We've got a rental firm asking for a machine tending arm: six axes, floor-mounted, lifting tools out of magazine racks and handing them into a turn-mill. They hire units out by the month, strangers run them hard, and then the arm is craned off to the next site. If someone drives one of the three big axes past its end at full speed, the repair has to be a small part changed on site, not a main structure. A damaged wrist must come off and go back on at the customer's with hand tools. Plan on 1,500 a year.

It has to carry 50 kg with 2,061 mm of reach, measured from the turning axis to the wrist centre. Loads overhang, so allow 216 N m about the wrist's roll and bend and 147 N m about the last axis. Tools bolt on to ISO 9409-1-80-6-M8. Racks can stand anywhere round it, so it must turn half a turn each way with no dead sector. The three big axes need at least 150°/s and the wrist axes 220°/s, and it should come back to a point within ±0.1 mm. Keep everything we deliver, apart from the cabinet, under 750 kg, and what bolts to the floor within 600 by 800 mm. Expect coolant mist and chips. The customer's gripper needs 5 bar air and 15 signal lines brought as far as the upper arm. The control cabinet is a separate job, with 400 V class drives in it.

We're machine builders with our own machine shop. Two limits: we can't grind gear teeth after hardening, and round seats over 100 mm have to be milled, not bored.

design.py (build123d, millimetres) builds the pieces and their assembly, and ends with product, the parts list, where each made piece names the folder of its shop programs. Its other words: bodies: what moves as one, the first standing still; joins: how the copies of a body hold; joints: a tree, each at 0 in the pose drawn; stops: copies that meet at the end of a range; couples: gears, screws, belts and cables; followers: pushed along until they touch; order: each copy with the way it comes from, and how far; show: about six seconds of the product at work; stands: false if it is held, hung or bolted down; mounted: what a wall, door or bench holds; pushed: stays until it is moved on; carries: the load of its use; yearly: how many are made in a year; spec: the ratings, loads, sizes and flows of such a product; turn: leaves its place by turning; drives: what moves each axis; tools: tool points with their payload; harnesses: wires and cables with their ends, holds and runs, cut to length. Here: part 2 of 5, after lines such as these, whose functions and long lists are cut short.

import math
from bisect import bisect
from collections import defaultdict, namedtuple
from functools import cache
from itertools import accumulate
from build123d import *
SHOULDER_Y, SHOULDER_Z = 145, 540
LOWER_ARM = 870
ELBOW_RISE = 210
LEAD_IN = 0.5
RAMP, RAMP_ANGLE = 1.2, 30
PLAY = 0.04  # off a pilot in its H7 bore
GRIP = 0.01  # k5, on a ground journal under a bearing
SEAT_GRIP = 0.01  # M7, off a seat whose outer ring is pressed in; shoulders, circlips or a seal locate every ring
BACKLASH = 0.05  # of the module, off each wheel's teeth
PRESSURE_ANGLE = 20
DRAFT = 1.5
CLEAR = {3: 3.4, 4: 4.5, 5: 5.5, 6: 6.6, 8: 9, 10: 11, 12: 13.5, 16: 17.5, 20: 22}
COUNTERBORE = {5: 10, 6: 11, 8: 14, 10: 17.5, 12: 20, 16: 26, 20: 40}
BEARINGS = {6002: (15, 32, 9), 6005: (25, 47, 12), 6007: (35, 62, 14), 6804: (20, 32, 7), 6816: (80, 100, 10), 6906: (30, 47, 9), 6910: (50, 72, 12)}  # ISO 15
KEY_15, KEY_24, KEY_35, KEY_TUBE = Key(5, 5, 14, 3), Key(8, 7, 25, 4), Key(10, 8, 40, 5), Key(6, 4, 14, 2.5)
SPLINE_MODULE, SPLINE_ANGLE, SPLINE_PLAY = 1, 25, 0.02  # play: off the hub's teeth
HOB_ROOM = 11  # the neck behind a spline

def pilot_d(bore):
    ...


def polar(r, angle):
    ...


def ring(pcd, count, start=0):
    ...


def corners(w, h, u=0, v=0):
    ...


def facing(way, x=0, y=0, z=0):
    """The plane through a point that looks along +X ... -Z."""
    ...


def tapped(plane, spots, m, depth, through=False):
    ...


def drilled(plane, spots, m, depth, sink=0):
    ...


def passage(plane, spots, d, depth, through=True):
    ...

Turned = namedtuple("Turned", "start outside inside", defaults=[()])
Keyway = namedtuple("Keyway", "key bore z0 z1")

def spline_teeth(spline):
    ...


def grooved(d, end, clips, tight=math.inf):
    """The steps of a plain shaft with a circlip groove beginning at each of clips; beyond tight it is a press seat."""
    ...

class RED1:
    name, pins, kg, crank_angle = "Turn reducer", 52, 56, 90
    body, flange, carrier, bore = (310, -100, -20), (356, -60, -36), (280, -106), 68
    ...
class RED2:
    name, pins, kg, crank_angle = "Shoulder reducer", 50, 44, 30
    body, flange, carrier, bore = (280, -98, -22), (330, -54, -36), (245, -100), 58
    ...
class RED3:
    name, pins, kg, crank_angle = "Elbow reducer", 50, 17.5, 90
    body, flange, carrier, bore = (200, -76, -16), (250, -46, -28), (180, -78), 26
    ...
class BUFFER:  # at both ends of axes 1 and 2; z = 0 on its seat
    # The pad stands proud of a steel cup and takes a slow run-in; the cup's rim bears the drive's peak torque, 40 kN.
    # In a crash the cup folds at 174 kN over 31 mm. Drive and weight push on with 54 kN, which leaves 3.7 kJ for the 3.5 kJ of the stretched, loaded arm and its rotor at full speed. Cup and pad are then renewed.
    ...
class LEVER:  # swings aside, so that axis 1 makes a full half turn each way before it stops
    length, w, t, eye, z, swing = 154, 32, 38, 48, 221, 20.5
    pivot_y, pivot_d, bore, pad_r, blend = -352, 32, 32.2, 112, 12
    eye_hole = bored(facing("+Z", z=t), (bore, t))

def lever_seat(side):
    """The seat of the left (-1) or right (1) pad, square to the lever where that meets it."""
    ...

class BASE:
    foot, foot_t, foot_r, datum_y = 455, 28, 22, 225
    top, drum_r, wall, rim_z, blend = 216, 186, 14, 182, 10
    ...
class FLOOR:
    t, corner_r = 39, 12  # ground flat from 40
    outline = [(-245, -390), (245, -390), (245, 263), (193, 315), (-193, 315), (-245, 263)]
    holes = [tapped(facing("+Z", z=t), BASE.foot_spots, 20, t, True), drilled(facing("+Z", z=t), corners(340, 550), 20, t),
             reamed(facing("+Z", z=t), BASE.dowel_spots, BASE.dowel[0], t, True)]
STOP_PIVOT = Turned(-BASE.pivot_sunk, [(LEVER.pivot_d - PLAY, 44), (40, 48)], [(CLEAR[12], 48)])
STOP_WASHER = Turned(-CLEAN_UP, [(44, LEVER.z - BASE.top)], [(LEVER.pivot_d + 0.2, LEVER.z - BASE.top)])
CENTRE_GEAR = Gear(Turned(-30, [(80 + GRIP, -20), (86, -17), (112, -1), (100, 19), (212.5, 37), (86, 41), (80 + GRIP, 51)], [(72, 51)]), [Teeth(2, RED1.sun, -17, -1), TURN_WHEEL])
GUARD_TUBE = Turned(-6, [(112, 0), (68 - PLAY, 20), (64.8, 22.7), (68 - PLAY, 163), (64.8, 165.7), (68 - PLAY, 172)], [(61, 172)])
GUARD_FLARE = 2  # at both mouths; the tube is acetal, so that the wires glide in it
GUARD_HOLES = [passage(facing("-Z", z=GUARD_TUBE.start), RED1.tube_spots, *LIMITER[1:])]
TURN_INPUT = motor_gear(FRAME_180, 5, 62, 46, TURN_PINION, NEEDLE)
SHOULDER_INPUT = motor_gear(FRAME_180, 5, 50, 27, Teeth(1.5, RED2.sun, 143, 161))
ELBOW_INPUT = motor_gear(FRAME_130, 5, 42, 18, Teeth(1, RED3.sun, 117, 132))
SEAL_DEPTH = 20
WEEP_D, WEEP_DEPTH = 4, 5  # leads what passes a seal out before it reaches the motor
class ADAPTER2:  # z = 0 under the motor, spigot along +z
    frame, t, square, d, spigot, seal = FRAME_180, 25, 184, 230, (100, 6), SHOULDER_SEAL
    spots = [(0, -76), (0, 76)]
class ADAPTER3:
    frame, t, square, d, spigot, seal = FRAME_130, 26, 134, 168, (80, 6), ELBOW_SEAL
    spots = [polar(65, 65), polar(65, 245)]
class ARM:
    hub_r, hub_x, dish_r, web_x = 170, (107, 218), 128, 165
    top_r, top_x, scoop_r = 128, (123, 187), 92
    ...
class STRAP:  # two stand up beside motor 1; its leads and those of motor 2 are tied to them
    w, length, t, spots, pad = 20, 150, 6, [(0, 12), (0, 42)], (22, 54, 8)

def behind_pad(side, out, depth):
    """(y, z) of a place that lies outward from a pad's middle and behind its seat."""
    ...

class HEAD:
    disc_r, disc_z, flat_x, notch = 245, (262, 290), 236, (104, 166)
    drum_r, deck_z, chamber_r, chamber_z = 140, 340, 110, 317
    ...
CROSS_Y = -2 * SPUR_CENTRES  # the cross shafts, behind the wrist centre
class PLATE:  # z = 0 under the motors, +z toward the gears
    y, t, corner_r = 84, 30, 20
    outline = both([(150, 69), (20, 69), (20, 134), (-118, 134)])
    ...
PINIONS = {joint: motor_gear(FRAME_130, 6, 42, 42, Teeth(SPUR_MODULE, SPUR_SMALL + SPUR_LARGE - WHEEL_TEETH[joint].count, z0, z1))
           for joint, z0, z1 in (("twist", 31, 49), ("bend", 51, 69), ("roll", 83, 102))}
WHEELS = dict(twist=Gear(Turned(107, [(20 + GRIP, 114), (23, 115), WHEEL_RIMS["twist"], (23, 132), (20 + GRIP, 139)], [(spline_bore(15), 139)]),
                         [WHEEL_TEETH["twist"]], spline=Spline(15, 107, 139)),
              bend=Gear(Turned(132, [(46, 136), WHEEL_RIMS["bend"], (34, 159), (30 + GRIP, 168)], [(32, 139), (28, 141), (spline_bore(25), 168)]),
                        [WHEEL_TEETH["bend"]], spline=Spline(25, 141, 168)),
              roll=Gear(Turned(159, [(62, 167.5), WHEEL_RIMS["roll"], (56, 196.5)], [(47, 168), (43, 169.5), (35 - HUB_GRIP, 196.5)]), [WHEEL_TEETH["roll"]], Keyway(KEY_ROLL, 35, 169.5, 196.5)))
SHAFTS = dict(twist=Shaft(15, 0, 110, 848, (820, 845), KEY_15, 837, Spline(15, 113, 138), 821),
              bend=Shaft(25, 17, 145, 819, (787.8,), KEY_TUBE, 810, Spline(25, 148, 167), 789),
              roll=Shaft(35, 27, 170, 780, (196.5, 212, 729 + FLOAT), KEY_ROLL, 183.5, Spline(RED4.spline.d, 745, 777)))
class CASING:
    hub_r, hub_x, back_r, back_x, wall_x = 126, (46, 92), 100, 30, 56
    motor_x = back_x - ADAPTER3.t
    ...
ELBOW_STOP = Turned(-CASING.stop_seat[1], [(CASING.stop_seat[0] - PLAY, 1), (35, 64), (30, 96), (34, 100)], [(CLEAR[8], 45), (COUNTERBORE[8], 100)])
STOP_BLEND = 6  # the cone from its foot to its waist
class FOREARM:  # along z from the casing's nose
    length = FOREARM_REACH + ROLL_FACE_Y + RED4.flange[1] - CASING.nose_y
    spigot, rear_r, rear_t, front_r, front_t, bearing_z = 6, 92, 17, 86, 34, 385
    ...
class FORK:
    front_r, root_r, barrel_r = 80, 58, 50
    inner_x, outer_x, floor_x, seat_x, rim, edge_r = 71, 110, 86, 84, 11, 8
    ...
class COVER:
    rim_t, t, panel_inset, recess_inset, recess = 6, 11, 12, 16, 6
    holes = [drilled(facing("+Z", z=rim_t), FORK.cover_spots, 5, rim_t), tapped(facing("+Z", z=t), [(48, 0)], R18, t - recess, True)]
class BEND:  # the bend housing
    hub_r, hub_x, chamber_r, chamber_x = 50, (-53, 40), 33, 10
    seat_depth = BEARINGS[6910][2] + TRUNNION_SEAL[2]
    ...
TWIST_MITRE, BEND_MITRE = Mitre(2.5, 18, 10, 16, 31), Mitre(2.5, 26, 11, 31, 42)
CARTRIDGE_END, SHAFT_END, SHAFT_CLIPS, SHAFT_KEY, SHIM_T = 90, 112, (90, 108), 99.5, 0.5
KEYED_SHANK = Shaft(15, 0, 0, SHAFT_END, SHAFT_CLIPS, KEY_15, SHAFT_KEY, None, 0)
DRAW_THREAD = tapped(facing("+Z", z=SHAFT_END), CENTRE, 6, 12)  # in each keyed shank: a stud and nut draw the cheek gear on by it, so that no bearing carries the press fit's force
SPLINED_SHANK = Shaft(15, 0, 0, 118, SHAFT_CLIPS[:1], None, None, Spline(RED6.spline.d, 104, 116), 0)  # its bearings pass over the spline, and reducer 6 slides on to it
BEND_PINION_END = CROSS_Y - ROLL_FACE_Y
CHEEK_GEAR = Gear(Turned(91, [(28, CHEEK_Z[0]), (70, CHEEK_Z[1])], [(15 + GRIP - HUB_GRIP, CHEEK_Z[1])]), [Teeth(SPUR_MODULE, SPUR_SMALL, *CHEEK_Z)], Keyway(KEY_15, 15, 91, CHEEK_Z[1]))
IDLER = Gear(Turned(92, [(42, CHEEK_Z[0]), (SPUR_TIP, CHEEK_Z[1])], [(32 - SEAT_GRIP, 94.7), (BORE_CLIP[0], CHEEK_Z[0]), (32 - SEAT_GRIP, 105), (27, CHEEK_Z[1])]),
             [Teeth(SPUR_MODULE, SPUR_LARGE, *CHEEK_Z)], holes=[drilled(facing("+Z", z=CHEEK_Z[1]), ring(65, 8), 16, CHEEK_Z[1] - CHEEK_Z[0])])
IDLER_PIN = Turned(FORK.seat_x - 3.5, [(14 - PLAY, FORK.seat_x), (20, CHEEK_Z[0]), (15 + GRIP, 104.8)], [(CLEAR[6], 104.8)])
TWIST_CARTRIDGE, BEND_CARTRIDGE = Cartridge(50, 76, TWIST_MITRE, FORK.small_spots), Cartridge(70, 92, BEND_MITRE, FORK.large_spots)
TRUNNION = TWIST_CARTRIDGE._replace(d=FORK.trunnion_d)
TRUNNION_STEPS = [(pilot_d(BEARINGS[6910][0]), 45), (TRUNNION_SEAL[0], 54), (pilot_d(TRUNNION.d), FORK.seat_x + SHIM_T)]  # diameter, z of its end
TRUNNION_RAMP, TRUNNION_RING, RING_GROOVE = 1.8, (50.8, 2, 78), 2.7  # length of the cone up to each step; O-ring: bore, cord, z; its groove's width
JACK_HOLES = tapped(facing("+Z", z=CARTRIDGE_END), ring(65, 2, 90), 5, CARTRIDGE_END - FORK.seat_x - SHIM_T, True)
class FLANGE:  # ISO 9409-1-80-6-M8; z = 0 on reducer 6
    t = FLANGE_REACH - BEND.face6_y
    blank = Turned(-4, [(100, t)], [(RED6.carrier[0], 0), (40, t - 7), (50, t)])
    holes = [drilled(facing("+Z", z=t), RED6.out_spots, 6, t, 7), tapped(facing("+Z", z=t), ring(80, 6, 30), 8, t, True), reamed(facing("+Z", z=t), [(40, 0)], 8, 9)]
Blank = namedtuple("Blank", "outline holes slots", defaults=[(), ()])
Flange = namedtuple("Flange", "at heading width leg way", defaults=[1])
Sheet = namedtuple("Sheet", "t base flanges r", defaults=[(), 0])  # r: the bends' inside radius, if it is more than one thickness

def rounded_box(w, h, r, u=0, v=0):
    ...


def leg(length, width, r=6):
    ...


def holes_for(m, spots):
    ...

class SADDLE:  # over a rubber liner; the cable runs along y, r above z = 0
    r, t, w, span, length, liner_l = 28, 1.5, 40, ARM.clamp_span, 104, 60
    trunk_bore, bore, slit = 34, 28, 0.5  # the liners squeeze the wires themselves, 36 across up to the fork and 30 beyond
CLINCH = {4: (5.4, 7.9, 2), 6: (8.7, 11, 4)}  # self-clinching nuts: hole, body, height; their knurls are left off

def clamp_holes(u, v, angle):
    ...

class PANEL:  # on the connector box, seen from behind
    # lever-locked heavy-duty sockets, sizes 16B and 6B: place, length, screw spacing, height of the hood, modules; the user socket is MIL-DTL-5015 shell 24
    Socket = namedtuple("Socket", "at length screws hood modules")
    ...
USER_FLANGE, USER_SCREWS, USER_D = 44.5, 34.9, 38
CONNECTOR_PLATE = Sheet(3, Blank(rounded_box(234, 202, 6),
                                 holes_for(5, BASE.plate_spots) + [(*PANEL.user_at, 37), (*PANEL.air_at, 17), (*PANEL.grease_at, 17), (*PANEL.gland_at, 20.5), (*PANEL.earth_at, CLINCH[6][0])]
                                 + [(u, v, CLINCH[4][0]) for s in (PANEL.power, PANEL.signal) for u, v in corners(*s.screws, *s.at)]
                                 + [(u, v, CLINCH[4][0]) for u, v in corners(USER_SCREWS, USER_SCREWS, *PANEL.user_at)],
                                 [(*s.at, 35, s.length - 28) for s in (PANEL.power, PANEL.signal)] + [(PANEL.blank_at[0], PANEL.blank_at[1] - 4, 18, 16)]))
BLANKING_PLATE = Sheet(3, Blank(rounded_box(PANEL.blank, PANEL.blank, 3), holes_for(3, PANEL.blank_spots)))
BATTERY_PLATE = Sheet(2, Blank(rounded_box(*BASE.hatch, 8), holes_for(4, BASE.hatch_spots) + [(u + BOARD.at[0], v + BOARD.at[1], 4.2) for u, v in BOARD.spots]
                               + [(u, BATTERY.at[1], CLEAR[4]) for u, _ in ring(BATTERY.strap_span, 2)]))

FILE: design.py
CABLE_PLATES = [Sheet(3, Blank(rounded_box(170, m.plate[1] - m.plate[0], 8, 0, sum(m.plate) / 2), holes_for(6, ARM.holes[f"plate{k}"].spots + ARM.holes[f"clamp{k}"].spots)))
                for k, m in enumerate(ARM.mounts)]
# Clamps on a bracket: place and the angle of the saddle's feet.
POST_CLAMP, TRAY_CLAMP, ELBOW_CLAMP = (140, -16, 35), (62, 0, -14), (60, 0, 0)
CABLE_POST = Sheet(4, Blank([(-10, -210, 0), (26, -210, 6), (26, -142, 6), (-10, -142, 0)], holes_for(8, HEAD.post_spots)),
                   [Flange((-10, -176), 180, 68, Blank([(0, -34, 0), (60, -34, 20), (92, -54, 10), (124, -54, 10), (190, -4, 10), (190, 22, 10), (60, 34, 20), (0, 34, 0)], clamp_holes(*POST_CLAMP)))])
CABLE_TRAY = Sheet(4, Blank([(88, -266, 0), (138, -266, 0), (138, -258, 3), (250, -258, 50), (288, -180, 40), (288, -100, 3), (296, -100, 0), (296, -40, 0), (190, -40, 20), (88, -170, 20)],
                            holes_for(8, HEAD.tray_spots), [(113, y, 12, 5) for y in (-228, -250)]),
                   [Flange((113, -266), -90, 50, Blank(leg(46, 50))), Flange((296, -70), 0, 60, Blank(leg(118, 60), clamp_holes(*TRAY_CLAMP)))])
ELBOW_BRACKET = Sheet(6, Blank([(120, 290, 0), (250, 290, 10), (290, 237, 10), (334, 237, 0), (334, 287, 0), (322, 287, 6), (270, 350, 20), (120, 350, 0)]),
                      [Flange((CASING.bracket_x + 16, CASING.bracket_r), 180, 60, Blank(leg(31, 60), holes_for(8, [(CASING.bracket_lift - 16, v) for v in (-17, 17)]))),
                       Flange((334, 262), 0, 50, Blank(leg(114, 50), clamp_holes(*ELBOW_CLAMP)), -1)], 10)
LEAD_STRAP = Sheet(STRAP.t, Blank(rounded_box(STRAP.w, STRAP.length, 4, 0, STRAP.length / 2), holes_for(5, STRAP.spots)))
LEAD_BRACKET_Z = ELBOW_RISE - 32
LEAD_BRACKET = Sheet(6, Blank([(-136, 130, 0), (-136, 190, 0), (-200, 190, 30), (-266, 60, 30), (-266, -30, 6), (-228, -30, 6), (-228, 54, 20), (-180, 130, 10)], slots=[(x, 160, 6, 14) for x in (-166, -190)]),
                     [Flange((CASING.left_x - 16, CASING.left_y), 0, 60, Blank(leg(32, 60), holes_for(8, [(16, -17), (16, 17)])))], 10)


class BOX:  # on the casing, for the gripper's terminals and valve
    # Both ends and the rim are seal-welded into the folded trough and dressed flush; the lid's screws squeeze a flat gasket on the rim by a fifth.
    w, length, h, t, at = 138, 290, 67, 2, (CASING.box_x, 55)
    plug_spots = [(-51, -125), (51, -125)]
    screw_spots = corners(*CASING.box_pitch, 0, CASING.box_y - at[1])
    user_y, air_y, port_h = -100, 40, 30
    exhaust_y = air_y - 35  # the box is airtight, so the valve's exhaust is piped to a silencer on its left wall
    rim_t, mouth, gasket_t, gasket_gap, lid_t = 4, (114, 266), 2, 1.6, 3
    lid_spots = corners(124, 276) + corners(124, 92)
    rim_threads = tapped(facing("+Z", z=rim_t), lid_spots, 4, rim_t, True)
    outlet_x, gland_x = (1, 31), -31  # in the front wall, for the gripper's two hoses and its cable
    strip, strip_at, valve, valve_at = (30, 130, 26), (28, -72), (32, 60, 50), (22, air_y)
    strip_spots, valve_spots = corners(0, 116, *strip_at)[1:3], corners(0, 48, *valve_at)[1:3]


def box_trough():
    t = BOX.t
    w, wall, port = BOX.w - 4 * t, BOX.h - 2 * t, BOX.port_h - 2 * t
    ports = [(port, -BOX.user_y, 37), *((port, -y, 17) for y in (BOX.air_y, BOX.exhaust_y)), *((u, v, CLINCH[4][0]) for u, v in corners(USER_SCREWS, USER_SCREWS, port, -BOX.user_y))]
    floor = Blank(rounded_box(w, BOX.length, 0), [(u, v, 9) for u, v in BOX.plug_spots] + holes_for(6, BOX.screw_spots) + holes_for(4, BOX.strip_spots + BOX.valve_spots))
    return Sheet(t, floor, [Flange((w / 2, 0), 0, BOX.length, Blank(leg(wall, BOX.length, 0))), Flange((-w / 2, 0), 180, BOX.length, Blank(leg(wall, BOX.length, 0), ports))])


def box_end(*holes):
    """It fills the trough's section."""
    half, t = BOX.w / 2 - BOX.t, BOX.t
    return Sheet(t, Blank([(-half, t, t), (half, t, t), (half, BOX.h, 0), (-half, BOX.h, 0)], holes))


BOX_TRAY, BOX_BACK = box_trough(), box_end()
BOX_FRONT = box_end((BOX.gland_x, BOX.port_h, 20.5), *((x, BOX.port_h, 17) for x in BOX.outlet_x))
BOX_RIM = Sheet(BOX.rim_t, Blank(rounded_box(BOX.w - 2 * BOX.t, BOX.length - 2 * BOX.t, 0), slots=[(0, 0, *BOX.mouth)]))
BOX_LID = Sheet(BOX.lid_t, Blank(rounded_box(BOX.w, BOX.length, 2), holes_for(4, BOX.lid_spots)))
BOX_GASKET = Sheet(BOX.gasket_t, BOX_LID.base._replace(slots=BOX_RIM.base.slots))
SEALING_WASHER = (4.3, 9, 0.8)


# ================================================================ modelling helpers
def slice_at(x, y0, y1, z0, z1, n, mid, slope, side):
    """The outline across X at x: y0 to y1 wide at height mid, z0 to z1 high. n: 2 an ellipse, 3 full, 6 nearly square; (above, below) if they differ. Both halves lean in from mid by slope, the draft."""
    y, half, edges = (y0 + y1) / 2, (y1 - y0) / 2, []
    for high, power in zip((z1 - mid, z0 - mid), n if isinstance(n, tuple) else (n, n)):
        if abs(high) < 1e-6:
            edges.append(Edge.make_line((x, y1, mid), (x, y0, mid)))
            continue
        lean = min(slope * abs(high), 0.6 * half)
        turns = [k * math.pi / 400 for k in range(401)]
        rise = [abs(math.sin(t)) ** (2 / power) if 0 < k < 400 else 0 for k, t in enumerate(turns)]
        fine = [Vector(x, y + (half - lean * r) * math.copysign(abs(math.cos(t)) ** (2 / power), math.cos(t)), mid + high * r) for t, r in zip(turns, rise)]
        run = [0, *accumulate((b - a).length for a, b in zip(fine, fine[1:]))]
        spots = [(bisect(run, s := run[-1] * k / 12) - 1, s) for k in range(1, 12)]
        points = [fine[0], *(fine[i] + (fine[i + 1] - fine[i]) * ((s - run[i]) / (run[i + 1] - run[i])) for i, s in spots), fine[-1]]
        ways = [Vector(0, -lean, way * high).normalized() * (run[-1] / 12) for way in (1, -1)]
        edges.append(Edge.make_spline(points, ways, parameters=list(range(13)), scale=False))
    return Wire([edges[side < 0], Edge.make_line((x, y0, mid), (x, y1, mid))] if side else edges)


def even(rows):
    """Rows at even steps, on curves that pass through the given ones and never overshoot them: a loft through uneven sections bulges."""
    flat = [(*r[:5], *(r[5] if isinstance(r[5], tuple) else (r[5], r[5])), r[6]) for r in rows]
    steps = [math.hypot(b[0] - a[0], max(abs(v - u) for u, v in zip(a[1:5], b[1:5]))) for a, b in zip(flat, flat[1:])]
    rates = [[(v - u) / h for u, v in zip(a, b)] for a, b, h in zip(flat, flat[1:], steps)]
    slopes = [rates[0], *([2 * p * q / (p + q) if p * q > 0 else 0 for p, q in zip(a, b)] for a, b in zip(rates, rates[1:])), rates[-1]]
    out, count = [], min(max(round(sum(steps) / 15), 20), 40)
    for i in range(count):
        s, k = i * sum(steps) / (count - 1), 0
        while k < len(steps) - 1 and s > steps[k]:
            s, k = s - steps[k], k + 1
        t, h = s / steps[k], steps[k]
        r = [(1 + 2 * t) * (1 - t) ** 2 * a + t * (1 - t) ** 2 * h * p + t * t * (3 - 2 * t) * b + t * t * (t - 1) * h * q for a, b, p, q in zip(flat[k], flat[k + 1], slopes[k], slopes[k + 1])]
        out.append((*r[:5], (r[5], r[6]), r[7]))
    return out


def arm_loft(rows):
    """A smooth solid along z through rows (z, x0, x1, half depth), with draft both ways from y = 0."""
    along_z = Plane((0, 0, 0), x_dir=(0, 0, 1), z_dir=(0, 1, 0))
    rows = even([(z, x0, x1, -half, half, ARM.fullness, 0) for z, x0, x1, half in rows])
    return Solid.make_loft([along_z * slice_at(*row, math.tan(math.radians(DRAFT)), 0) for row in rows])


def polygon(points, r=0):
    """A face through (x, y) or (x, y, corner radius), looking along +z."""
    face = Face(Wire.make_polygon([p[:2] for p in points]))
    for p in points:
        if radius := p[2] if len(p) > 2 else r:
            face = face.fillet_2d(radius, [face.vertices().sort_by_distance((*p[:2], 0))[0]])
    return face if face.normal_at().Z > 0 else -face


def spun(points, plane=Plane.XY):
    """The solid that an outline of (radius, z[, corner radius]) sweeps round the plane's z."""
    return plane.location * Solid.revolve(Plane.XZ.location * polygon(points), 360, Axis.Z)


def slab(face, plane, z0, z1, mode=Mode.ADD, taper=0):
    """Extrudes a flat outline, laid on the plane, from z0 to z1."""
    extrude(plane.offset(z0).location * face, amount=z1 - z0, dir=plane.z_dir, taper=taper, mode=mode)


def soft_slab(face, plane, z0, z1, r, mode=Mode.ADD):
    """A cast pad or pocket: a slab whose edges at z1 are rounded."""
    block = Solid.extrude(Pos(Z=z0) * face, (0, 0, z1 - z0))
    add(plane.location * block.fillet(r, block.edges().group_by(Axis.Z)[-1]), mode=mode)


def disc(d, u=0, v=0):
    return Pos(u, v) * Face(Wire.make_circle(d / 2))


def oblong(w, h, r=0, u=0, v=0):
    return polygon(corners(w, h, u, v), r)


def flank(start, steps, inside=False):
    """The (radius, z) line of a row of steps, with a lead-in on each edge that stands out; circlip grooves and screw holes stay sharp."""
    way, points, z0 = -1 if inside else 1, [], start
    for k, (d, z1) in enumerate(steps):
        r, cuts = d / 2, []
        for other in (k - 1, k + 1):
            drop = way * (r - steps[other][0] / 2) if 0 <= other < len(steps) else math.inf
            beyond = steps[:k] if other < k else steps[k + 1:]
            cuts.append(LEAD_IN if drop > 1.2 and all(way * (e - d) < 0 for e, _ in beyond) and not (inside and d <= COUNTERBORE[8]) else 0)
        points += [(r - way * cuts[0], z0)] * bool(cuts[0]) + [(r, z0 + cuts[0]), (r, z1 - cuts[1])] + [(r - way * cuts[1], z1)] * bool(cuts[1])
        z0 = z1
    return points


def turned(blank):
    end = blank.outside[-1][1]
    bore = flank(blank.start, blank.inside, True) if blank.inside else [(0, blank.start), (0, end)]
    return spun(flank(blank.start, blank.outside) + bore[::-1])


def hole_outline(holes):
    """(radius, z) of one hole: seats have a lead-in at the mouth, blind holes end in the drill's point."""
    points, top = [(0, 0)], 0
    for k, (d, depth) in enumerate(holes.steps):
        lead = drop = LEAD_IN * (holes.kind in ("bore", "ream") and not top)
        if k == holes.ramp:
            lead, drop = RAMP, RAMP / math.tan(math.radians(RAMP_ANGLE))
        points += [(d / 2 + lead, -top)] * bool(lead) + [(d / 2, -top - drop), (d / 2, -depth)]
        top = depth
    return points + [(0, -top - (0 if holes.through else 0.3 * holes.steps[-1][0]))]


def cut_holes(patterns):
    for holes in patterns:
        tool = spun(hole_outline(holes))
        add([holes.plane.location * Pos(u, v) * tool for u, v in holes.spots], mode=Mode.SUBTRACT)


def tooth_half_angle(module, count, r, pressure_angle=PRESSURE_ANGLE):
    """Half the angle, in degrees, that an involute tooth spans at radius r."""
    alpha = math.radians(pressure_angle)
    roll = math.acos(min(1, module * count / 2 * math.cos(alpha) / r))
    return math.degrees((math.pi / 2 - BACKLASH) / count + math.tan(alpha) - alpha - math.tan(roll) + roll)


@cache
def gear_face(module, count, pressure_angle=PRESSURE_ANGLE):
    """An involute spur wheel, with a tooth on +x."""
    pitch_r = module * count / 2
    root, tip = pitch_r - 1.25 * module, pitch_r + module
    foot = max(root, pitch_r * math.cos(math.radians(pressure_angle)))
    radii, edges = (foot, (foot + tip) / 2, tip), []
    for k in range(count):
        at = lambda r, side, k=k: polar(r, 360 * k / count + side * tooth_half_angle(module, count, r, pressure_angle))
        for side in (-1, 1):
            edges.append(Edge.make_three_point_arc(*(at(r, side) for r in radii)))
            edges += [Edge.make_line(at(root, side), at(foot, side))] if foot > root else []
        edges.append(Edge.make_three_point_arc(at(tip, -1), at(tip, 0), at(tip, 1)))
        edges.append(Edge.make_line(at(root, 1), at(root, -1, k + 1)))
    face = Face(Wire(edges))
    return face if face.normal_at().Z > 0 else -face


def cut_teeth(teeth, pressure_angle=PRESSURE_ANGLE):
    gaps = disc(teeth.module * (teeth.count + 4)) - gear_face(teeth.module, teeth.count, pressure_angle)
    slab(gaps, Plane.XY, teeth.z0, teeth.z1, Mode.SUBTRACT)


def hub_outline(spline):
    """The corners of a splined bore, with a gap on +x."""
    module, count, *_ = spline_teeth(spline)
    radii = [module * (count / 2 + height) for height in (-0.55, -0.15, 0.3, 0.75, 1.25)]
    half = lambda r: tooth_half_angle(module, count, r, SPLINE_ANGLE) + math.degrees((BACKLASH * module + SPLINE_PLAY) / 2 / r)
    return [polar(r, 360 * k / count + side * half(r)) for k in range(count) for side in (-1, 1) for r in radii[::-side]]


def cut_hub_spline(spline):
    slab(polygon(hub_outline(spline)), Plane.XY, spline.z0, spline.z1, Mode.SUBTRACT)


def keyway_depth(keyway):
    """From the axis to the keyway's floor."""
    return keyway.bore / 2 + keyway.key.h - keyway.key.sunk + 0.3


def cut_keyway(keyway):
    depth = keyway_depth(keyway)
    slab(oblong(depth, keyway.key.w, 0, depth / 2), Plane.XY, keyway.z0, keyway.z1, Mode.SUBTRACT)


def key_face(key):
    with BuildSketch() as outline:
        SlotOverall(key.length, key.w, rotation=90)
    return outline.sketch.face()


def cut_dowel_slot(slot):
    with BuildSketch() as outline:
        SlotOverall(slot.length, slot.w)
    slab(outline.sketch.face(), slot.plane, -slot.depth, 0, Mode.SUBTRACT)
    slab(outline.sketch.face(), slot.plane, -LEAD_IN, 0, Mode.SUBTRACT, -45)


def cut_keyseat(key, d, z):
    slab(key_face(key), facing("+X", z=z), d / 2 - key.sunk, d / 2 + 1, Mode.SUBTRACT)


# ================================================================ castings; stock is what the foundry leaves on machined faces
# The foundry delivers the A356 ones heat-treated to T6 and the iron ones stress-relieved; their routes list no step for it
def base_outside(stock=0):
    b = BASE
    with BuildPart() as part:
        slab(oblong(b.foot, b.foot, b.foot_r), Plane.XY, -stock, b.foot_t, taper=DRAFT)
        lean = (b.top - b.foot_t) * math.tan(math.radians(DRAFT))
        add(spun([(0, 1), (b.drum_r + 2 * b.blend, 1), (b.drum_r + 2 * b.blend, b.foot_t), (b.drum_r, b.foot_t, b.blend), (b.drum_r - lean, b.top + stock), (0, b.top + stock)]))
        half, lean = b.box_w / 2, b.top * math.tan(math.radians(DRAFT))
        slab(polygon([(-half, -stock), (half, -stock), (half - lean, b.top, 4), (lean - half, b.top, 4)]), Plane.XZ, 0, stock - b.box_back)
        slab(oblong(*b.hatch, 8), facing("-X", 0, b.hatch_y, b.hatch_z), half - b.wall, stock - b.hatch_x)
        out, foot_z = b.corbel
        swell = Solid.extrude(Plane.XZ.location * polygon([(x * side, z) for side in (-1, 1) for x, z in ((half - b.wall / 2, foot_z), (out, b.top - 8), (out, b.top + b.lug_h))[::side]]), (0, b.box_back, 0))
        for side in (-1, 1):
            outline = polygon([(*tuple(lever_seat(side).from_local_coords((along, 0, -depth)))[:2], r) for depth, along, r in b.lug])
            add(Solid.extrude(outline, (0, 0, b.top + b.lug_h)) & swell)
            fillet(part.edges(Select.NEW), b.lug_blend)
            slab(disc(b.lug_seat[0]), lever_seat(side), -b.lug_seat[1], 0)
    return part.part


def base_casting(stock=0):
    b = BASE
    inner, seat = b.drum_r - b.wall, RED1.body[0] / 2 - stock
    with BuildPart() as part:
        add(base_outside(stock))
        add(spun([(0, -stock), (inner, -stock), (inner - 4, b.rim_z - 20), *[(seat + stock, b.rim_z)] * bool(stock), (seat, b.rim_z), (seat, b.top + stock), (0, b.top + stock)]), mode=Mode.SUBTRACT)
        front, back = -b.drum_r, b.box_back + b.wall + 4
        slab(oblong(b.box_w - 2 * b.wall, front - back, b.box_r, 0, (front + back) / 2), Plane.XY, -stock, b.top - b.wall, Mode.SUBTRACT, DRAFT)
        slab(oblong(140, 280, 30), Plane.XZ, 130, b.drum_r + 20, Mode.SUBTRACT)  # the harness's way into the drum
        slab(disc(b.hose_way, RED1.inlet[0], b.hose_z), Plane.XZ, -RED1.inlet[1], b.drum_r + 20, Mode.SUBTRACT)
        slab(oblong(*b.window, b.box_r), facing("-Y", 0, b.box_back, b.window_z), -b.wall - 16, stock, Mode.SUBTRACT)
        slab(oblong(*b.hatch_window, 8), facing("-X", b.hatch_x, b.hatch_y, b.hatch_z), -2 * b.wall, stock, Mode.SUBTRACT)
        slab(oblong(*b.rib, 6, 0, b.rib_y), Plane.XY, b.rib_z - stock, b.top - 1)
        soft_slab(disc(b.pivot_boss[0]), facing("-Z", 0, LEVER.pivot_y, b.top), 1, b.pivot_boss[1], 6)
        y, width, depth = b.lug_beam
        slab(polygon([(y - width / 2 - 24, b.top - 1), (y - width / 2, b.top - depth, 10), (y + width / 2, b.top - depth, 10), (y + width / 2 + 24, b.top - 1)]), Plane.YZ, b.wall - b.box_w / 2, b.box_w / 2 - b.wall)
        if not stock:  # milled: the front edge, to set the arm square by
            slab(oblong(b.foot, 2 * b.foot_t), facing("+Y"), b.datum_y, b.foot, Mode.SUBTRACT)
    return part.part


def head_casting(stock=0):
    h = HEAD
    shoulder, tower = facing("+X", 0, SHOULDER_Y, SHOULDER_Z), Plane(Pos(*h.motor_xy) * Rot(Z=h.motor_angle))
    (z0, z1), (x0, x1) = h.disc_z, h.hub_x
    with BuildPart() as part:
        add(spun([(0, z0), (h.disc_r, z0, 3), (h.disc_r - 1, z1, 6), (h.drum_r + 2, z1, 8), (h.drum_r, h.deck_z, 12), (0, h.deck_z)]))
        for side in (-1, 1):
            slab(oblong(40, 200, 0, side * (h.flat_x + 20)), Plane.XY, z0, z1, Mode.SUBTRACT)
        slab(oblong(200, 100, 16, h.notch[0] + 100, h.notch[1] + 50), Plane.XY, z0, z1, Mode.SUBTRACT)  # clears the arm until the front cup is flat
        slab(oblong(h.tower, h.tower, h.tower_r), tower, z1 - 8, h.motor_z + stock)
        fillet(part.edges(Select.NEW), 6)
        for name in ("strap", "side"):
            slab(oblong(*STRAP.pad[:2], 4, 0, STRAP.pad[1] / 2), h.holes[name].plane, -STRAP.pad[2] - 1, 0)
        slab(polygon(h.column_foot), Plane.YZ, x0 + 4, x1 - 2)
        fillet(part.edges(Select.NEW), h.foot_blend)
        slab(polygon(h.column), Plane.YZ, x0 + 4, x1 - 2)
        for side, outline in h.posts.items():
            soft_slab(polygon([behind_pad(side, *corner) for corner in outline]), Plane.YZ, *h.buttress_x, 5)
        slab(polygon([behind_pad(-1, *corner) for corner in h.rear_web]), Plane.YZ, x1 - 2 - h.rib, x1 - 2)
        slab(polygon(h.ledge), Plane.YZ, x0 + 4, x1 - 2)
        slab(oblong(*h.ear, 10, 0, h.ear[1] / 2), shoulder, *h.ear_x)
        add(spun([(0, x0 - stock), (h.seat_r, x0 - stock), (h.seat_r, x0 + 2), (h.hub_r - 2, x0 + 2, 10), *[(h.hub_r, x1)] * bool(stock), (h.hub_r, x1 + stock), (0, x1 + stock)], shoulder))
        fillet(part.edges(Select.NEW).sort_by_distance(((x0 + x1) / 2, *behind_pad(1, 0, 0)))[0], h.throat_blend)
        slab(disc(h.dog_d, 0, h.dog_y), Plane.XY, h.dog_z, z0 + 1)
        fillet(part.edges(Select.NEW), 4)
        for spot in h.tray_spots + h.post_spots:
            slab(disc(h.boss_d, *spot), Plane.XY, z1 - 1, h.boss_z)
            if spot != h.post_spots[0]:  # this one stands in the drum's own blend
                fillet(part.edges(Select.NEW), 3)
        for way in ("+X", "-X"):
            for y in (-h.lift_y, h.lift_y):
                slab(oblong(*h.lift_pad, 4), facing(way, 0, y, h.lift_z), h.flat_x - 36, h.flat_x)
        # the grease space of axis 1
        slab(disc(RED1.carrier[0] - 2 * stock), Plane.XY, z0, BASE.reducer_z - stock, Mode.SUBTRACT)
        slab(disc(2 * h.chamber_r), Plane.XY, z0, h.chamber_z, Mode.SUBTRACT)
        slab(disc(68 - 2 * stock), Plane.XY, z0, h.deck_z, Mode.SUBTRACT)
        room = tower.location * oblong(h.tower - 2 * h.tower_wall, h.tower - 2 * h.tower_wall, h.tower_r)
        slab(room, Plane.XY, h.deck_z, h.motor_z - h.tower_roof, Mode.SUBTRACT)
        slab(room - disc(2 * h.drum_r), Plane.XY, z1, h.deck_z, Mode.SUBTRACT)
        slab(disc(h.pinion_room[0]), tower, h.pinion_room[1], h.deck_z, Mode.SUBTRACT)
        slab(disc(70 - 2 * stock), tower, h.deck_z, h.motor_z + stock, Mode.SUBTRACT)
        # and of axis 2
        slab(disc(RED2.body[0] - 2 * stock), shoulder, h.wall_x + stock, x1 + stock, Mode.SUBTRACT)
        slab(disc(ADAPTER2.spigot[0] - 2 * stock), shoulder, x0 - stock, x1, Mode.SUBTRACT)
    return part.part


def arm_room(more=0):
    """The cored hollow; more is added to its wall."""
    (z0, z1), wall = ARM.room_z, ARM.wall + more
    rows = [(z, x0 + wall, x1 - wall - 4, half - wall) for z, x0, x1, half in ARM.rows if z0 < z < z1]
    return arm_loft([(z0 + more, *rows[0][1:]), *rows, (z1 - more, *rows[-1][1:])])


def arm_casting(stock=0):
    a = ARM
    elbow = facing("+X", 0, 0, LOWER_ARM)
    with BuildPart() as part:
        add(arm_loft(a.rows))
        add(spun([(0, a.hub_x[0]), (a.hub_r, a.hub_x[0], 3), (a.hub_r - 3, a.hub_x[1], a.edge_r), (0, a.hub_x[1])], Plane.YZ.rotated((-90, 0, 0))))
        add(spun([(0, a.top_x[0]), (a.top_r, a.top_x[0], 3), (a.top_r - 2, a.top_x[1], a.edge_r), (0, a.top_x[1])], elbow.rotated((90, 0, 0))))
        fillet(part.edges(Select.NEW), 4)
        for way in ("-Y", "+Z", "+Y"):
            soft_slab(disc(a.hub_pad[0]), facing(way, a.hub_pad[1], 0, LOWER_ARM), a.top_r - 20, a.top_r + 2, 2)
        x0, x1, depth, z0, z1 = a.rear_pad
        soft_slab(oblong(x1 - x0, z1 - z0, 8, (x0 + x1) / 2, (z0 + z1) / 2), Plane.XZ, 60, depth, 6)
        x0, x1, depth, z0, z1 = a.stop_pads
        for way in ("+Y", "-Y"):
            soft_slab(oblong(x1 - x0, z1 - z0, 8), facing(way, (x0 + x1) / 2, 0, (z0 + z1) / 2), 0, depth, 4)
        slab(oblong(*a.dog, 6, 0, a.dog_r), Plane.YZ, a.dog_x, a.hub_x[0] + 12)
        fillet(part.edges(Select.NEW), 14)
        x0, width, z0, z1 = a.zero_boss
        soft_slab(oblong(width, z1 - z0, 8), facing("-X", x0, 0, (z0 + z1) / 2), -30, 0, 3)
        slab(oblong(*a.gate_pad, 6, a.gate_x), facing("-Z"), a.hub_r - 10, a.hub_r + 2 + stock)
        for m in a.mounts:
            slab(oblong(a.pad_w, m.pad[1] - m.pad[0], 12, 0, sum(m.pad) / 2), Plane.YZ, m.x - 40, m.x + stock)
        add(arm_room() - Solid.make_cylinder(a.dog_pad[0] / 2, a.dog_pad[1], facing("+X", z=a.dog_r)), mode=Mode.SUBTRACT)
        for m in a.mounts:
            slab(disc(a.window_d, 0, m.window), Plane.YZ, m.x - 45, m.x + stock, Mode.SUBTRACT)
        add(spun([(0, a.web_x), (a.dish_r, a.web_x, 8), (a.dish_r + 12, 290), (0, 290)], Plane.YZ), mode=Mode.SUBTRACT)
        add(spun([(0, a.top_x[1]), (a.scoop_r, a.top_x[1]), (a.scoop_r + 12, 290), (0, 290)], elbow), mode=Mode.SUBTRACT)
        slab(disc(RED2.carrier[0] - 2 * stock), Plane.YZ, a.hub_x[0], a.face2_x - stock, Mode.SUBTRACT)
        slab(disc(RED3.carrier[0] - 2 * stock), elbow, a.top_x[0], a.face3_x - stock, Mode.SUBTRACT)
    return part.part


def wedge(side, end, r):
    """What an outline in (y, z) and one in (x, z) have in common, with its edges rounded."""
    block = (Solid.extrude(Plane.YZ.offset(-500).location * polygon(side), (1000, 0, 0)) & Solid.extrude(Plane.XZ.location * polygon(end), (0, 1000, 0))).solid()
    return block.fillet(r, block.edges())


def casing_neck():
    c = CASING
    with BuildPart() as part:
        slab(disc(4 * c.front_y), Plane.YZ, *c.web_x)
        add(wedge(c.keel_side, c.keel_end, 8))
        fillet(part.edges(Select.NEW), c.keel_blend)
        soft_slab(polygon(c.web), Plane.YZ, c.left_x, c.web_x[1], 5, Mode.INTERSECT)
    return part.part


def casing_casting(stock=0):
    c = CASING
    axis, outline = facing("+Y", z=ELBOW_RISE), polygon(PLATE.outline, PLATE.corner_r)
    with BuildPart() as part:
        slab(outline, axis, c.rear_y - stock, c.front_y)
        fillet(part.faces().sort_by(Axis.Y)[-1].edges(), c.edge_r)
        add(spun([(0, c.rear_y + 30), (c.nose_r[0], c.rear_y + 30, 10), (c.nose_r[1], c.nose_y + stock), (0, c.nose_y + stock)], axis))
        fillet(part.edges(Select.NEW), 6)
        add(spun([(0, c.back_x - stock), (c.back_r, c.back_x - stock), (c.back_r + 1, c.hub_x[0], 5), (c.hub_r - 1, c.hub_x[0], 8), (c.hub_r, c.hub_x[1] + stock), (0, c.hub_x[1] + stock)], Plane.YZ))
        add(casing_neck())
        slab(disc(c.stop_boss, *c.stop_yz), Plane.YZ, c.web_x[0] - 10, c.stop_x)
        slab(Rot(Z=c.stop_angle) * oblong(60, 28, 8, c.bracket_r, c.bracket_lift), Plane.YZ, c.web_x[0], c.bracket_x + stock)
        slab(Rot(Z=c.mark_angle) * oblong(*c.mark_pad[1:], 4, c.mark_pad[1] / 2), Plane.YZ, c.hub_x[1] - 2 - c.mark_pad[0], c.hub_x[1] - 2)
        slab(Rot(Z=c.eye_angle) * oblong(2 * c.eye_boss[1], c.eye_boss[0], 6, c.hub_r), Plane.YZ, c.hub_x[1] - 2 - c.eye_boss[0], c.hub_x[1] - 2)
        for x in {u for u, _ in c.box_spots}:
            slab(oblong(*c.box_pad, 9, x, c.box_y), Plane.XY, ELBOW_RISE + 60, c.box_z + stock)
            fillet(part.edges(Select.NEW), 3)
        slab(oblong(62, 74, 8, 0, -21), c.holes["left"].plane, -10, stock)
        slab(disc(RED3.body[0] - 2 * stock), Plane.YZ, c.wall_x + stock, c.hub_x[1] + stock, Mode.SUBTRACT)
        slab(disc(ADAPTER3.spigot[0] - 2 * stock), Plane.YZ, c.back_x - stock, c.hub_x[1], Mode.SUBTRACT)
        slab(disc(c.stop_seat[0] - 2 * stock, *c.stop_yz), Plane.YZ, c.stop_x - c.stop_seat[1] + stock, c.stop_x, Mode.SUBTRACT)
        add(wedge(c.hollow_side, c.hollow_end, 10), mode=Mode.SUBTRACT)
        slab(disc(*c.core_window), Plane.XZ, -c.hollow_side[0][0] - 10, -c.rear_y, Mode.SUBTRACT)
        # gear room and nose are one grease space with the forearm
        soft_slab(polygon([(u - math.copysign(c.rim, u), v - math.copysign(c.rim, v)) for u, v in PLATE.outline], 12), axis, c.rear_y - stock, c.floor_y, 4, Mode.SUBTRACT)
        slab(disc(c.wheel_room), axis, c.rear_y - stock, c.floor_y, Mode.SUBTRACT)
        room_r, pilot_r, pilot_y = c.nose_r[1] - c.nose_wall, c.pilot[0] / 2 - stock, c.nose_y - c.pilot[1]
        add(spun([(0, c.floor_y), (26 - stock, c.floor_y), (26 - stock, c.boss_y), (c.boss_d / 2, c.boss_y, 3), (c.boss_d / 2, c.front_y, 3), (room_r, c.front_y, 8), (room_r, pilot_y, 5),
                  (pilot_r, pilot_y), (pilot_r, c.nose_y + stock), (0, c.nose_y + stock)], axis), mode=Mode.SUBTRACT)
    return part.part


def forearm_outside(stock=0):
    """(radius, z, blend) from the rear end to the front."""
    f = FOREARM
    spigot_r, rear, front = f.spigot_d / 2 + stock, f.rear_t + stock, f.length - f.front_t - stock
    return [(spigot_r - LEAD_IN, -f.spigot - stock), (spigot_r, LEAD_IN - f.spigot - stock), (spigot_r, -stock), (f.rear_r, -stock), (f.rear_r, rear), (f.outside[0][0], rear),
            f.outside[0], *((r, z, 100) for r, z in f.outside[1:-1]), f.outside[-1], (f.outside[-1][0], front), (f.front_r, front), (f.front_r, f.length + stock)]


def forearm_inside(stock=0):
    f = FOREARM
    line, top = [], f.length + stock
    for d, depth in f.holes["seat"].steps:
        floor = f.length - depth
        floor += stock * (floor > f.inside[-1][1])
        line, top = [(d / 2 - stock, floor), (d / 2 - stock, top), *line], floor
    return [(f.inside[0][0], -f.spigot - stock), *f.inside[:-1], (*f.inside[-1], 6), *line]


def forearm_casting(stock=0):
    with BuildPart() as part:
        inside = forearm_inside(stock)
        add(spun(forearm_outside(stock) + [(0, inside[-1][1]), (0, inside[0][1])]))
        for z in FOREARM.pad_z:
            soft_slab(disc(FOREARM.pad_d), facing("-Y", z=z), 0, FOREARM.pad_r, 2)
        add(spun([(0, inside[0][1]), *inside, (0, inside[-1][1])]), mode=Mode.SUBTRACT)
    return part.part


def cheek_face(inset=0):
    """The outline of the fork's cheeks and covers: two circles and their tangents."""
    big, small = FORK.front_r - inset, FORK.root_r - inset
    angle = 90 + math.degrees(math.asin((big - small) / -CROSS_Y))
    (u, v), (a, b) = polar(big, angle), polar(small, angle)
    with BuildSketch() as outline:
        with BuildLine():
            ThreePointArc((u, -v), (big, 0), (u, v))
            Line((u, v), (CROSS_Y + a, b))
            ThreePointArc((CROSS_Y + a, b), (CROSS_Y - small, 0), (CROSS_Y + a, -b))
            Line((CROSS_Y + a, -b), (u, -v))
        make_face()
    return outline.sketch.face()


def fork_casting(stock=0):
    f = FORK
    rear = f.neck[0][1]
    with BuildPart() as part:
        for way in ("+X", "-X"):
            slab(cheek_face(), facing(way), f.inner_x, f.outer_x + stock)
        fillet(part.edges().filter_by_position(Axis.X, -f.inner_x - 1, f.inner_x + 1), f.edge_r)
        slab(disc(2 * f.barrel_r, CROSS_Y), Plane.YZ, -f.seat_x, f.seat_x)
        add(spun([(0, rear), f.neck[0], (*f.neck[1], 20), f.neck[2], (0, CROSS_Y)], facing("+Y")))
        fillet(part.edges(Select.NEW), 8)
        slab(disc(2 * f.boss_r - 2), facing("+X"), f.boss_x, f.seat_x)
        slab(disc(2 * f.trunnion_r), facing("-X"), f.boss_x, f.seat_x)
        fillet(part.edges(Select.NEW), 5)
        soft_slab(disc(f.port_boss[0], 0, CROSS_Y), Plane.XY, 0, f.port_boss[1], 2)
        for way in ("+X", "-X"):
            slab(disc(f.idler_boss[0], f.idler_y), facing(way), f.idler_boss[1], f.seat_x)
            slab(cheek_face(f.rim), facing(way), f.floor_x, f.outer_x + stock, Mode.SUBTRACT)
        slab(disc(2 * f.chamber_r - 2), facing("+Y"), rear, CROSS_Y, Mode.SUBTRACT)
        slab(disc(2 * f.chamber_r, CROSS_Y), Plane.YZ, -f.chamber_x, f.chamber_x, Mode.SUBTRACT)
        for name in ("seat5", "bend_seat", "twist_seat", "centre_seat"):
            d, depth = f.holes[name].steps[-1]
            slab(disc(d - 2 * stock), f.holes[name].plane, -depth, 0, Mode.SUBTRACT)
    return part.part


def bend_casting(stock=0):
    b = BEND
    with BuildPart() as part:
        slab(disc(2 * b.hub_r), Plane.YZ, b.hub_x[0] - stock, b.hub_x[1] + stock)
        add(spun([(0, 0), b.barrel[0], *((r, y, 8) for r, y in b.barrel[1:-1]), (b.barrel[-1][0], b.front_y + stock), (0, b.front_y + stock)], facing("+Y")))
        slab(disc(2 * b.chamber_r), Plane.YZ, b.hub_x[0] - stock, b.chamber_x, Mode.SUBTRACT)
        for d, depth in b.holes["seat6"].steps[1:]:
            slab(disc(d - 2 * stock), b.holes["seat6"].plane, stock - depth, stock, Mode.SUBTRACT)
    return part.part


def machined(casting, holes):
    with BuildPart() as part:
        add(casting)
        cut_holes(holes)
    return part.part


def make_base():
    with BuildPart() as part:
        add(base_casting())
        cut_holes(BASE.holes.values())
        cut_dowel_slot(BASE.slot)
    return part.part


def make_turning_head():
    return machined(head_casting(), HEAD.holes.values())


def make_lower_arm():
    return machined(arm_casting(), ARM.holes.values())


def make_elbow_casing():
    return machined(casing_casting(), CASING.holes.values())


def make_forearm():
    return machined(forearm_casting(), FOREARM.holes.values())


def make_wrist_body():
    return machined(fork_casting(), FORK.holes.values())


def make_bend_housing():
    return machined(bend_casting(), BEND.holes.values())


# ================================================================ milled pieces
def make_floor_plate():
    with BuildPart() as part:
        extrude(polygon(FLOOR.outline, FLOOR.corner_r), FLOOR.t)
        cut_holes(FLOOR.holes)
    return part.part


def make_motor_plate():
    with BuildPart() as part:
        extrude(polygon(PLATE.outline, PLATE.corner_r), PLATE.t)
        cut_holes(PLATE.holes.values())
        cut_dowel_slot(PLATE.slot)
    return part.part


def make_wrist_cover():
    with BuildPart() as part:
        extrude(cheek_face(), COVER.rim_t)
        extrude(cheek_face(COVER.panel_inset), COVER.t)
        extrude(cheek_face(COVER.recess_inset), COVER.recess, mode=Mode.SUBTRACT)
        cut_holes(COVER.holes)
    return part.part


# ================================================================ turned pieces
def adapter_blank(a):
    end = a.t + a.spigot[1]
    return Turned(0, [(a.d, a.t), (pilot_d(a.spigot[0]), end)], [(a.frame.pilot, 5), (a.seal[1], SEAL_DEPTH), (a.seal[0] + 6, end)])


def adapter_holes(a):
    return [drilled(facing("-Z"), [(u, -v) for u, v in a.spots], 6, a.t, 7), drilled(facing("-Z"), ring(a.frame.pcd, 4, 45), a.frame.screw, a.t)]

def adapter_weep(a):
    """It points down."""
    return passage(facing("-Y", 0, -a.square / 2, WEEP_DEPTH), [(16, 0)], WEEP_D, round(a.square - a.frame.pilot) // 2 + 6, False)


def adapter(a):
    with BuildPart() as part:
        add(turned(adapter_blank(a)))
        slab(oblong(a.square, a.square), Plane.XY, 0, a.t + a.spigot[1], Mode.INTERSECT)
        cut_holes([*adapter_holes(a), adapter_weep(a)])
    return part.part


def make_shoulder_adapter():
    return adapter(ADAPTER2)


def make_elbow_adapter():
    return adapter(ADAPTER3)


def cartridge_blank(c):
    _, seat, width = BEARINGS[6002]
    return Turned(c.mitre.back, [(c.d - PLAY, FORK.seat_x + SHIM_T), (c.flange, CARTRIDGE_END)],
                  [(seat - SEAT_GRIP, c.mitre.back + width), (27, CARTRIDGE_END - width), (seat - SEAT_GRIP, CARTRIDGE_END)])


def cartridge_holes(c):
    return [drilled(facing("+Z", z=CARTRIDGE_END), c.spots, 5, CARTRIDGE_END - FORK.seat_x - SHIM_T)]


def make_twist_cartridge():
    return machined(turned(cartridge_blank(TWIST_CARTRIDGE)), cartridge_holes(TWIST_CARTRIDGE))


def make_bend_cartridge():
    return machined(turned(cartridge_blank(BEND_CARTRIDGE)), cartridge_holes(BEND_CARTRIDGE))


def trunnion_outlines():
    blank, (groove, _, ring_z) = cartridge_blank(TRUNNION), TRUNNION_RING
    (journal, z1), (track, z2), (seat, z3) = TRUNNION_STEPS
    near, far = ring_z - RING_GROOVE / 2, ring_z + RING_GROOVE / 2
    outside = [(journal - 2 * LEAD_IN, blank.start), (journal, blank.start + TRUNNION_RAMP), (journal, z1), (track, z1 + TRUNNION_RAMP), (track, z2), (seat, z2 + TRUNNION_RAMP),
               (seat, near), (groove, near), (groove, far), (seat, far), (seat, z3)]
    return [(d / 2, z) for d, z in outside] + flank(z3, blank.outside[1:]), flank(blank.start, blank.inside, True)


def make_trunnion():
    outside, inside = trunnion_outlines()
    return machined(spun(outside + inside[::-1]), [*cartridge_holes(TRUNNION), JACK_HOLES])


def guard_outlines():
    start, (d, end) = GUARD_TUBE.start, GUARD_TUBE.inside[0]
    return flank(start, GUARD_TUBE.outside), [(d / 2 + GUARD_FLARE, start), (d / 2, start + 2 * GUARD_FLARE), (d / 2, end - 2 * GUARD_FLARE), (d / 2 + GUARD_FLARE, end)]


def make_guard_tube():
    outside, inside = guard_outlines()
    return machined(spun(outside + inside[::-1]), GUARD_HOLES)


def make_tool_flange():
    return machined(turned(FLANGE.blank), FLANGE.holes)


def make_crush_cup():
    return machined(turned(BUFFER.cup), [])


def make_stop_pivot():
    return machined(turned(STOP_PIVOT), [])


def make_stop_washer():
    return machined(turned(STOP_WASHER), [])


def elbow_stop_outlines():
    (foot, z), (waist, _) = ELBOW_STOP.outside[:2]
    line = flank(ELBOW_STOP.start, ELBOW_STOP.outside)
    return [*line[:2], (foot / 2, z), (waist / 2, z + STOP_BLEND), *(p for p in line if p[1] > z)], flank(ELBOW_STOP.start, ELBOW_STOP.inside, True)


def make_elbow_stop():
    outside, inside = elbow_stop_outlines()
    return machined(spun(outside + inside[::-1]), [])


def make_idler_pin():
    return machined(turned(IDLER_PIN), [])


def shaft_blank(s):
    """A spline stands between a nose, which finds the hub, and a neck for the hob; both lie just under its roots."""
    steps, neck = grooved(s.d, s.end, s.clips, s.tight), s.spline and s.spline.d - 4.6 * SPLINE_MODULE
    if s.spline and s.spline.z0 < s.clips[0]:
        steps = [(neck, s.spline.z0), (s.d, s.spline.z1), (neck, s.spline.z1 + HOB_ROOM), *steps]
    elif s.spline:
        d = steps.pop()[0]
        steps += [(d, s.spline.z0 - HOB_ROOM), (neck, s.spline.z0), (s.spline.d, s.spline.z1), (neck, s.end)]
    return Turned(s.start, steps, [(s.bore, s.end)] * bool(s.bore))


def cut_drives(s):
    if s.key:
        cut_keyseat(s.key, s.d, s.key_z)
    if s.spline:
        cut_teeth(spline_teeth(s.spline), SPLINE_ANGLE)
    if s is KEYED_SHANK:
        cut_holes([DRAW_THREAD])


def shaft(s):
    with BuildPart() as part:
        add(turned(shaft_blank(s)))
        cut_drives(s)
    return part.part


def make_roll_tube():
    return shaft(SHAFTS["roll"])


def make_bend_tube():
    return shaft(SHAFTS["bend"])


def make_twist_shaft():
    return shaft(SHAFTS["twist"])


def spur(gear):
    with BuildPart() as part:
        add(turned(gear.blank))
        for teeth in gear.teeth:
            cut_teeth(teeth)
        if gear.spline:
            cut_hub_spline(gear.spline)
        if gear.keyway:
            cut_keyway(gear.keyway)
        cut_holes(gear.holes)
    return part.part


def make_centre_gear():
    return spur(CENTRE_GEAR)


def make_turn_input_gear():
    return spur(TURN_INPUT)


def make_shoulder_input_gear():
    return spur(SHOULDER_INPUT)


def make_elbow_input_gear():
    return spur(ELBOW_INPUT)


def make_roll_pinion():
    return spur(PINIONS["roll"])


def make_bend_pinion():
    return spur(PINIONS["bend"])


def make_twist_pinion():
    return spur(PINIONS["twist"])


def make_roll_wheel():
    return spur(WHEELS["roll"])


def make_bend_wheel():
    return spur(WHEELS["bend"])


def make_twist_wheel():
    return spur(WHEELS["twist"])


def make_cheek_gear():
    return spur(CHEEK_GEAR)


def make_idler():
    return spur(IDLER)


def mitre_point(m, height, share=1.0):
    """(radius, z) on the back cone, height above the pitch cone; share draws it toward the apex."""
    r = m.module * m.count / 2
    return (r + height / math.sqrt(2)) * share, (r - height / math.sqrt(2)) * share


def mitre_toe(m):
    return 1 - m.face / (m.module * m.count / math.sqrt(2))


def mitre_flank(m):
    """Root, middle and tip of the +y flank of a tooth gap that lies on +x, at the heel (Tredgold's involute)."""
    count, points = m.count * math.sqrt(2), []
    for height in (-1.2 * m.module, 0, 1.1 * m.module):
        r, z = mitre_point(m, height)
        angle = 180 / m.count - tooth_half_angle(m.module, count, m.module * count / 2 + height) * math.sqrt(2)
        points.append(Vector(*polar(r, angle), z))
    return points


def mitre_head(m):
    """(radius, z) of the blank from the rim of its front face over the teeth to the foot of the back cone."""
    toe, under = mitre_toe(m), -2 * m.module
    tip_r, tip_z = mitre_point(m, m.module, toe)
    return [(tip_r - (m.front - tip_z), m.front), (tip_r, tip_z), mitre_point(m, m.module), mitre_point(m, under)]


def cut_mitre_teeth(m):
    sections = []
    for share in (mitre_toe(m) - 0.08, 1.04):
        right = [p * share for p in mitre_flank(m)]
        left = [Vector(p.X, -p.Y, p.Z) for p in right]
        sections.append(Wire([Edge.make_spline(right, parameters=[0, 0.5, 1]), Edge.make_line(right[2], left[2]), Edge.make_spline(left[::-1], parameters=[0, 0.5, 1]), Edge.make_line(left[0], right[0])]))
    gap = Solid.make_loft(sections, ruled=True)
    add([Rot(Z=360 * (k + 0.5) / m.count) * gap for k in range(m.count)], mode=Mode.SUBTRACT)


def mitre_outlines(m, shank=None):
    """Outside and inside (radius, z) of a mitre gear's blank, both from front to back."""
    head = mitre_head(m)
    heel_z = head[-1][1]
    if shank:
        return [*head[1:], (14, heel_z), (14, m.back - 1), (10, m.back - 1), (10, m.back), (7.5 + GRIP / 2, m.back), *flank(m.back, shaft_blank(shank).outside)[2:]], [head[1], head[0], (0, m.front)]
    if m is TWIST_MITRE:
        return [*head[1:], (14, heel_z), (14, m.back - 1), (10, m.back - 1), (10, m.back)], [head[1], head[0], *flank(m.front, [(15 - SEAT_GRIP, m.back)], True)]
    return [*head[1:], (19.5, heel_z), (19.5, BEND_PINION_END - 1), (16, BEND_PINION_END - 1), (16, BEND_PINION_END)], [head[1], head[0], *flank(m.front, [(32 - SEAT_GRIP, m.front + 9), (25 - SEAT_GRIP, BEND_PINION_END)], True)]


MITRE_KEYWAYS = {TWIST_MITRE: Keyway(KEY_15, 15, TWIST_MITRE.front, TWIST_MITRE.back), BEND_MITRE: Keyway(KEY_TUBE, 25, BEND_MITRE.front + 9, BEND_PINION_END)}


def mitre_gear(m, shank=None):
    outside, inside = mitre_outlines(m, shank)
    with BuildPart() as part:
        add(spun(outside + ([(0, shank.end)] if shank else []) + inside[:0:-1]))
        cut_mitre_teeth(m)
        if shank:
            cut_drives(shank)
        else:
            cut_keyway(MITRE_KEYWAYS[m])
    return part.part


def make_twist_mitre_gear():
    return mitre_gear(TWIST_MITRE)


def make_bend_mitre_gear():
    return mitre_gear(BEND_MITRE)


def make_twist_mitre_shaft():
    return mitre_gear(TWIST_MITRE, KEYED_SHANK)


def make_twist_input_shaft():
    return mitre_gear(TWIST_MITRE, SPLINED_SHANK)


def make_bend_mitre_shaft():
    return mitre_gear(BEND_MITRE, KEYED_SHANK)


# ================================================================ sheet metal
def blank_face(blank):
    cuts = [disc(d, u, v) for u, v, d in blank.holes] + [oblong(w, h, 2, u, v) for u, v, w, h in blank.slots]
    return (polygon(blank.outline) - cuts).face() if cuts else polygon(blank.outline)


def edge_place(sheet, flange):
    """The frame of the edge that a flange starts from: x outward, z toward the inside of the bend."""
    return Pos(*flange.at, sheet.t * (flange.way < 0)) * Rot(Z=flange.heading) * Rot(X=90 - 90 * flange.way)


def leg_place(sheet, k):
    """The frame of a flange's leg: x up the leg from the end of the bend, z from its outer face inward."""
    flange, outer_r = sheet.flanges[k], sheet.t + (sheet.r or sheet.t)
    return edge_place(sheet, flange) * Pos(outer_r, 0, outer_r) * Rot(Y=-90)


def folded(sheet):
    t = sheet.t
    with BuildPart() as part:
        slab(blank_face(sheet.base), Plane.XY, 0, t)
        for k, flange in enumerate(sheet.flanges):
            edge = Plane.YZ.location * oblong(flange.width, t, 0, 0, t / 2)
            add(edge_place(sheet, flange) * Solid.revolve(edge, 90, Axis((0, 0, t + (sheet.r or t)), (0, -1, 0))))
            slab(blank_face(flange.leg), Plane(leg_place(sheet, k)), 0, t)
    return part.part


def make_connector_plate():
    return machined(folded(CONNECTOR_PLATE), [PANEL.blank_threads])


def make_blanking_plate():
    return folded(BLANKING_PLATE)


def make_base_cover():
    with BuildPart() as part:
        with BuildSketch():
            Circle(BASE.cover_d / 2)
            with Locations(*BASE.cover_spots):
                Circle(CLEAR[5] / 2, mode=Mode.SUBTRACT)
        extrude(amount=BASE.cover_t)
    return part.part


def make_battery_plate():
    return folded(BATTERY_PLATE)


def make_lower_cable_plate():
    return folded(CABLE_PLATES[0])


def make_upper_cable_plate():
    return folded(CABLE_PLATES[1])


def make_cable_post():
    return folded(CABLE_POST)


def make_cable_tray():
    return folded(CABLE_TRAY)


def make_elbow_bracket():
    return folded(ELBOW_BRACKET)


def make_lead_bracket():
    return folded(LEAD_BRACKET)


def make_lead_strap():
    return folded(LEAD_STRAP)


def make_elbow_box():
    return folded(BOX_TRAY)


def make_box_front():
    return folded(BOX_FRONT)


def make_box_back():
    return folded(BOX_BACK)


def make_box_rim():
    return machined(folded(BOX_RIM), [BOX.rim_threads])


def make_box_gasket():
    return folded(BOX_GASKET)


def make_box_lid():
    return folded(BOX_LID)


def make_saddle():
    s = SADDLE
    with BuildPart() as part:
        with BuildSketch(Plane.XZ):
            with BuildLine():
                for side in (-1, 1):
                    FilletPolyline((side * s.length / 2, 0), (side * s.r, 0), (side * s.r, s.r), radius=2 * s.t)
                    FilletPolyline((side * s.length / 2, s.t), (side * (s.r + s.t), s.t), (side * (s.r + s.t), s.r), radius=s.t)
                    Line((side * s.length / 2, 0), (side * s.length / 2, s.t))
                CenterArc((0, s.r), s.r, 0, 180)
                CenterArc((0, s.r), s.r + s.t, 0, 180)
            make_face()
        extrude(amount=s.w / 2, both=True)
        with GridLocations(s.span, 0, 2, 1):
            Hole(CLEAR[6] / 2)
    return part.part


def lever_face():
    with BuildSketch() as outline:
        Circle(LEVER.eye / 2)
        with Locations((0, LEVER.length / 2)):
            SlotCenterToCenter(LEVER.length, LEVER.w, rotation=90)
        fillet(outline.vertices().filter_by_position(Axis.Y, 1, LEVER.eye / 2), LEVER.blend)
    return outline.sketch.face()


def make_stop_lever():
    with BuildPart() as part:
        extrude(lever_face(), LEVER.t)
        cut_holes([LEVER.eye_hole])
    return part.part
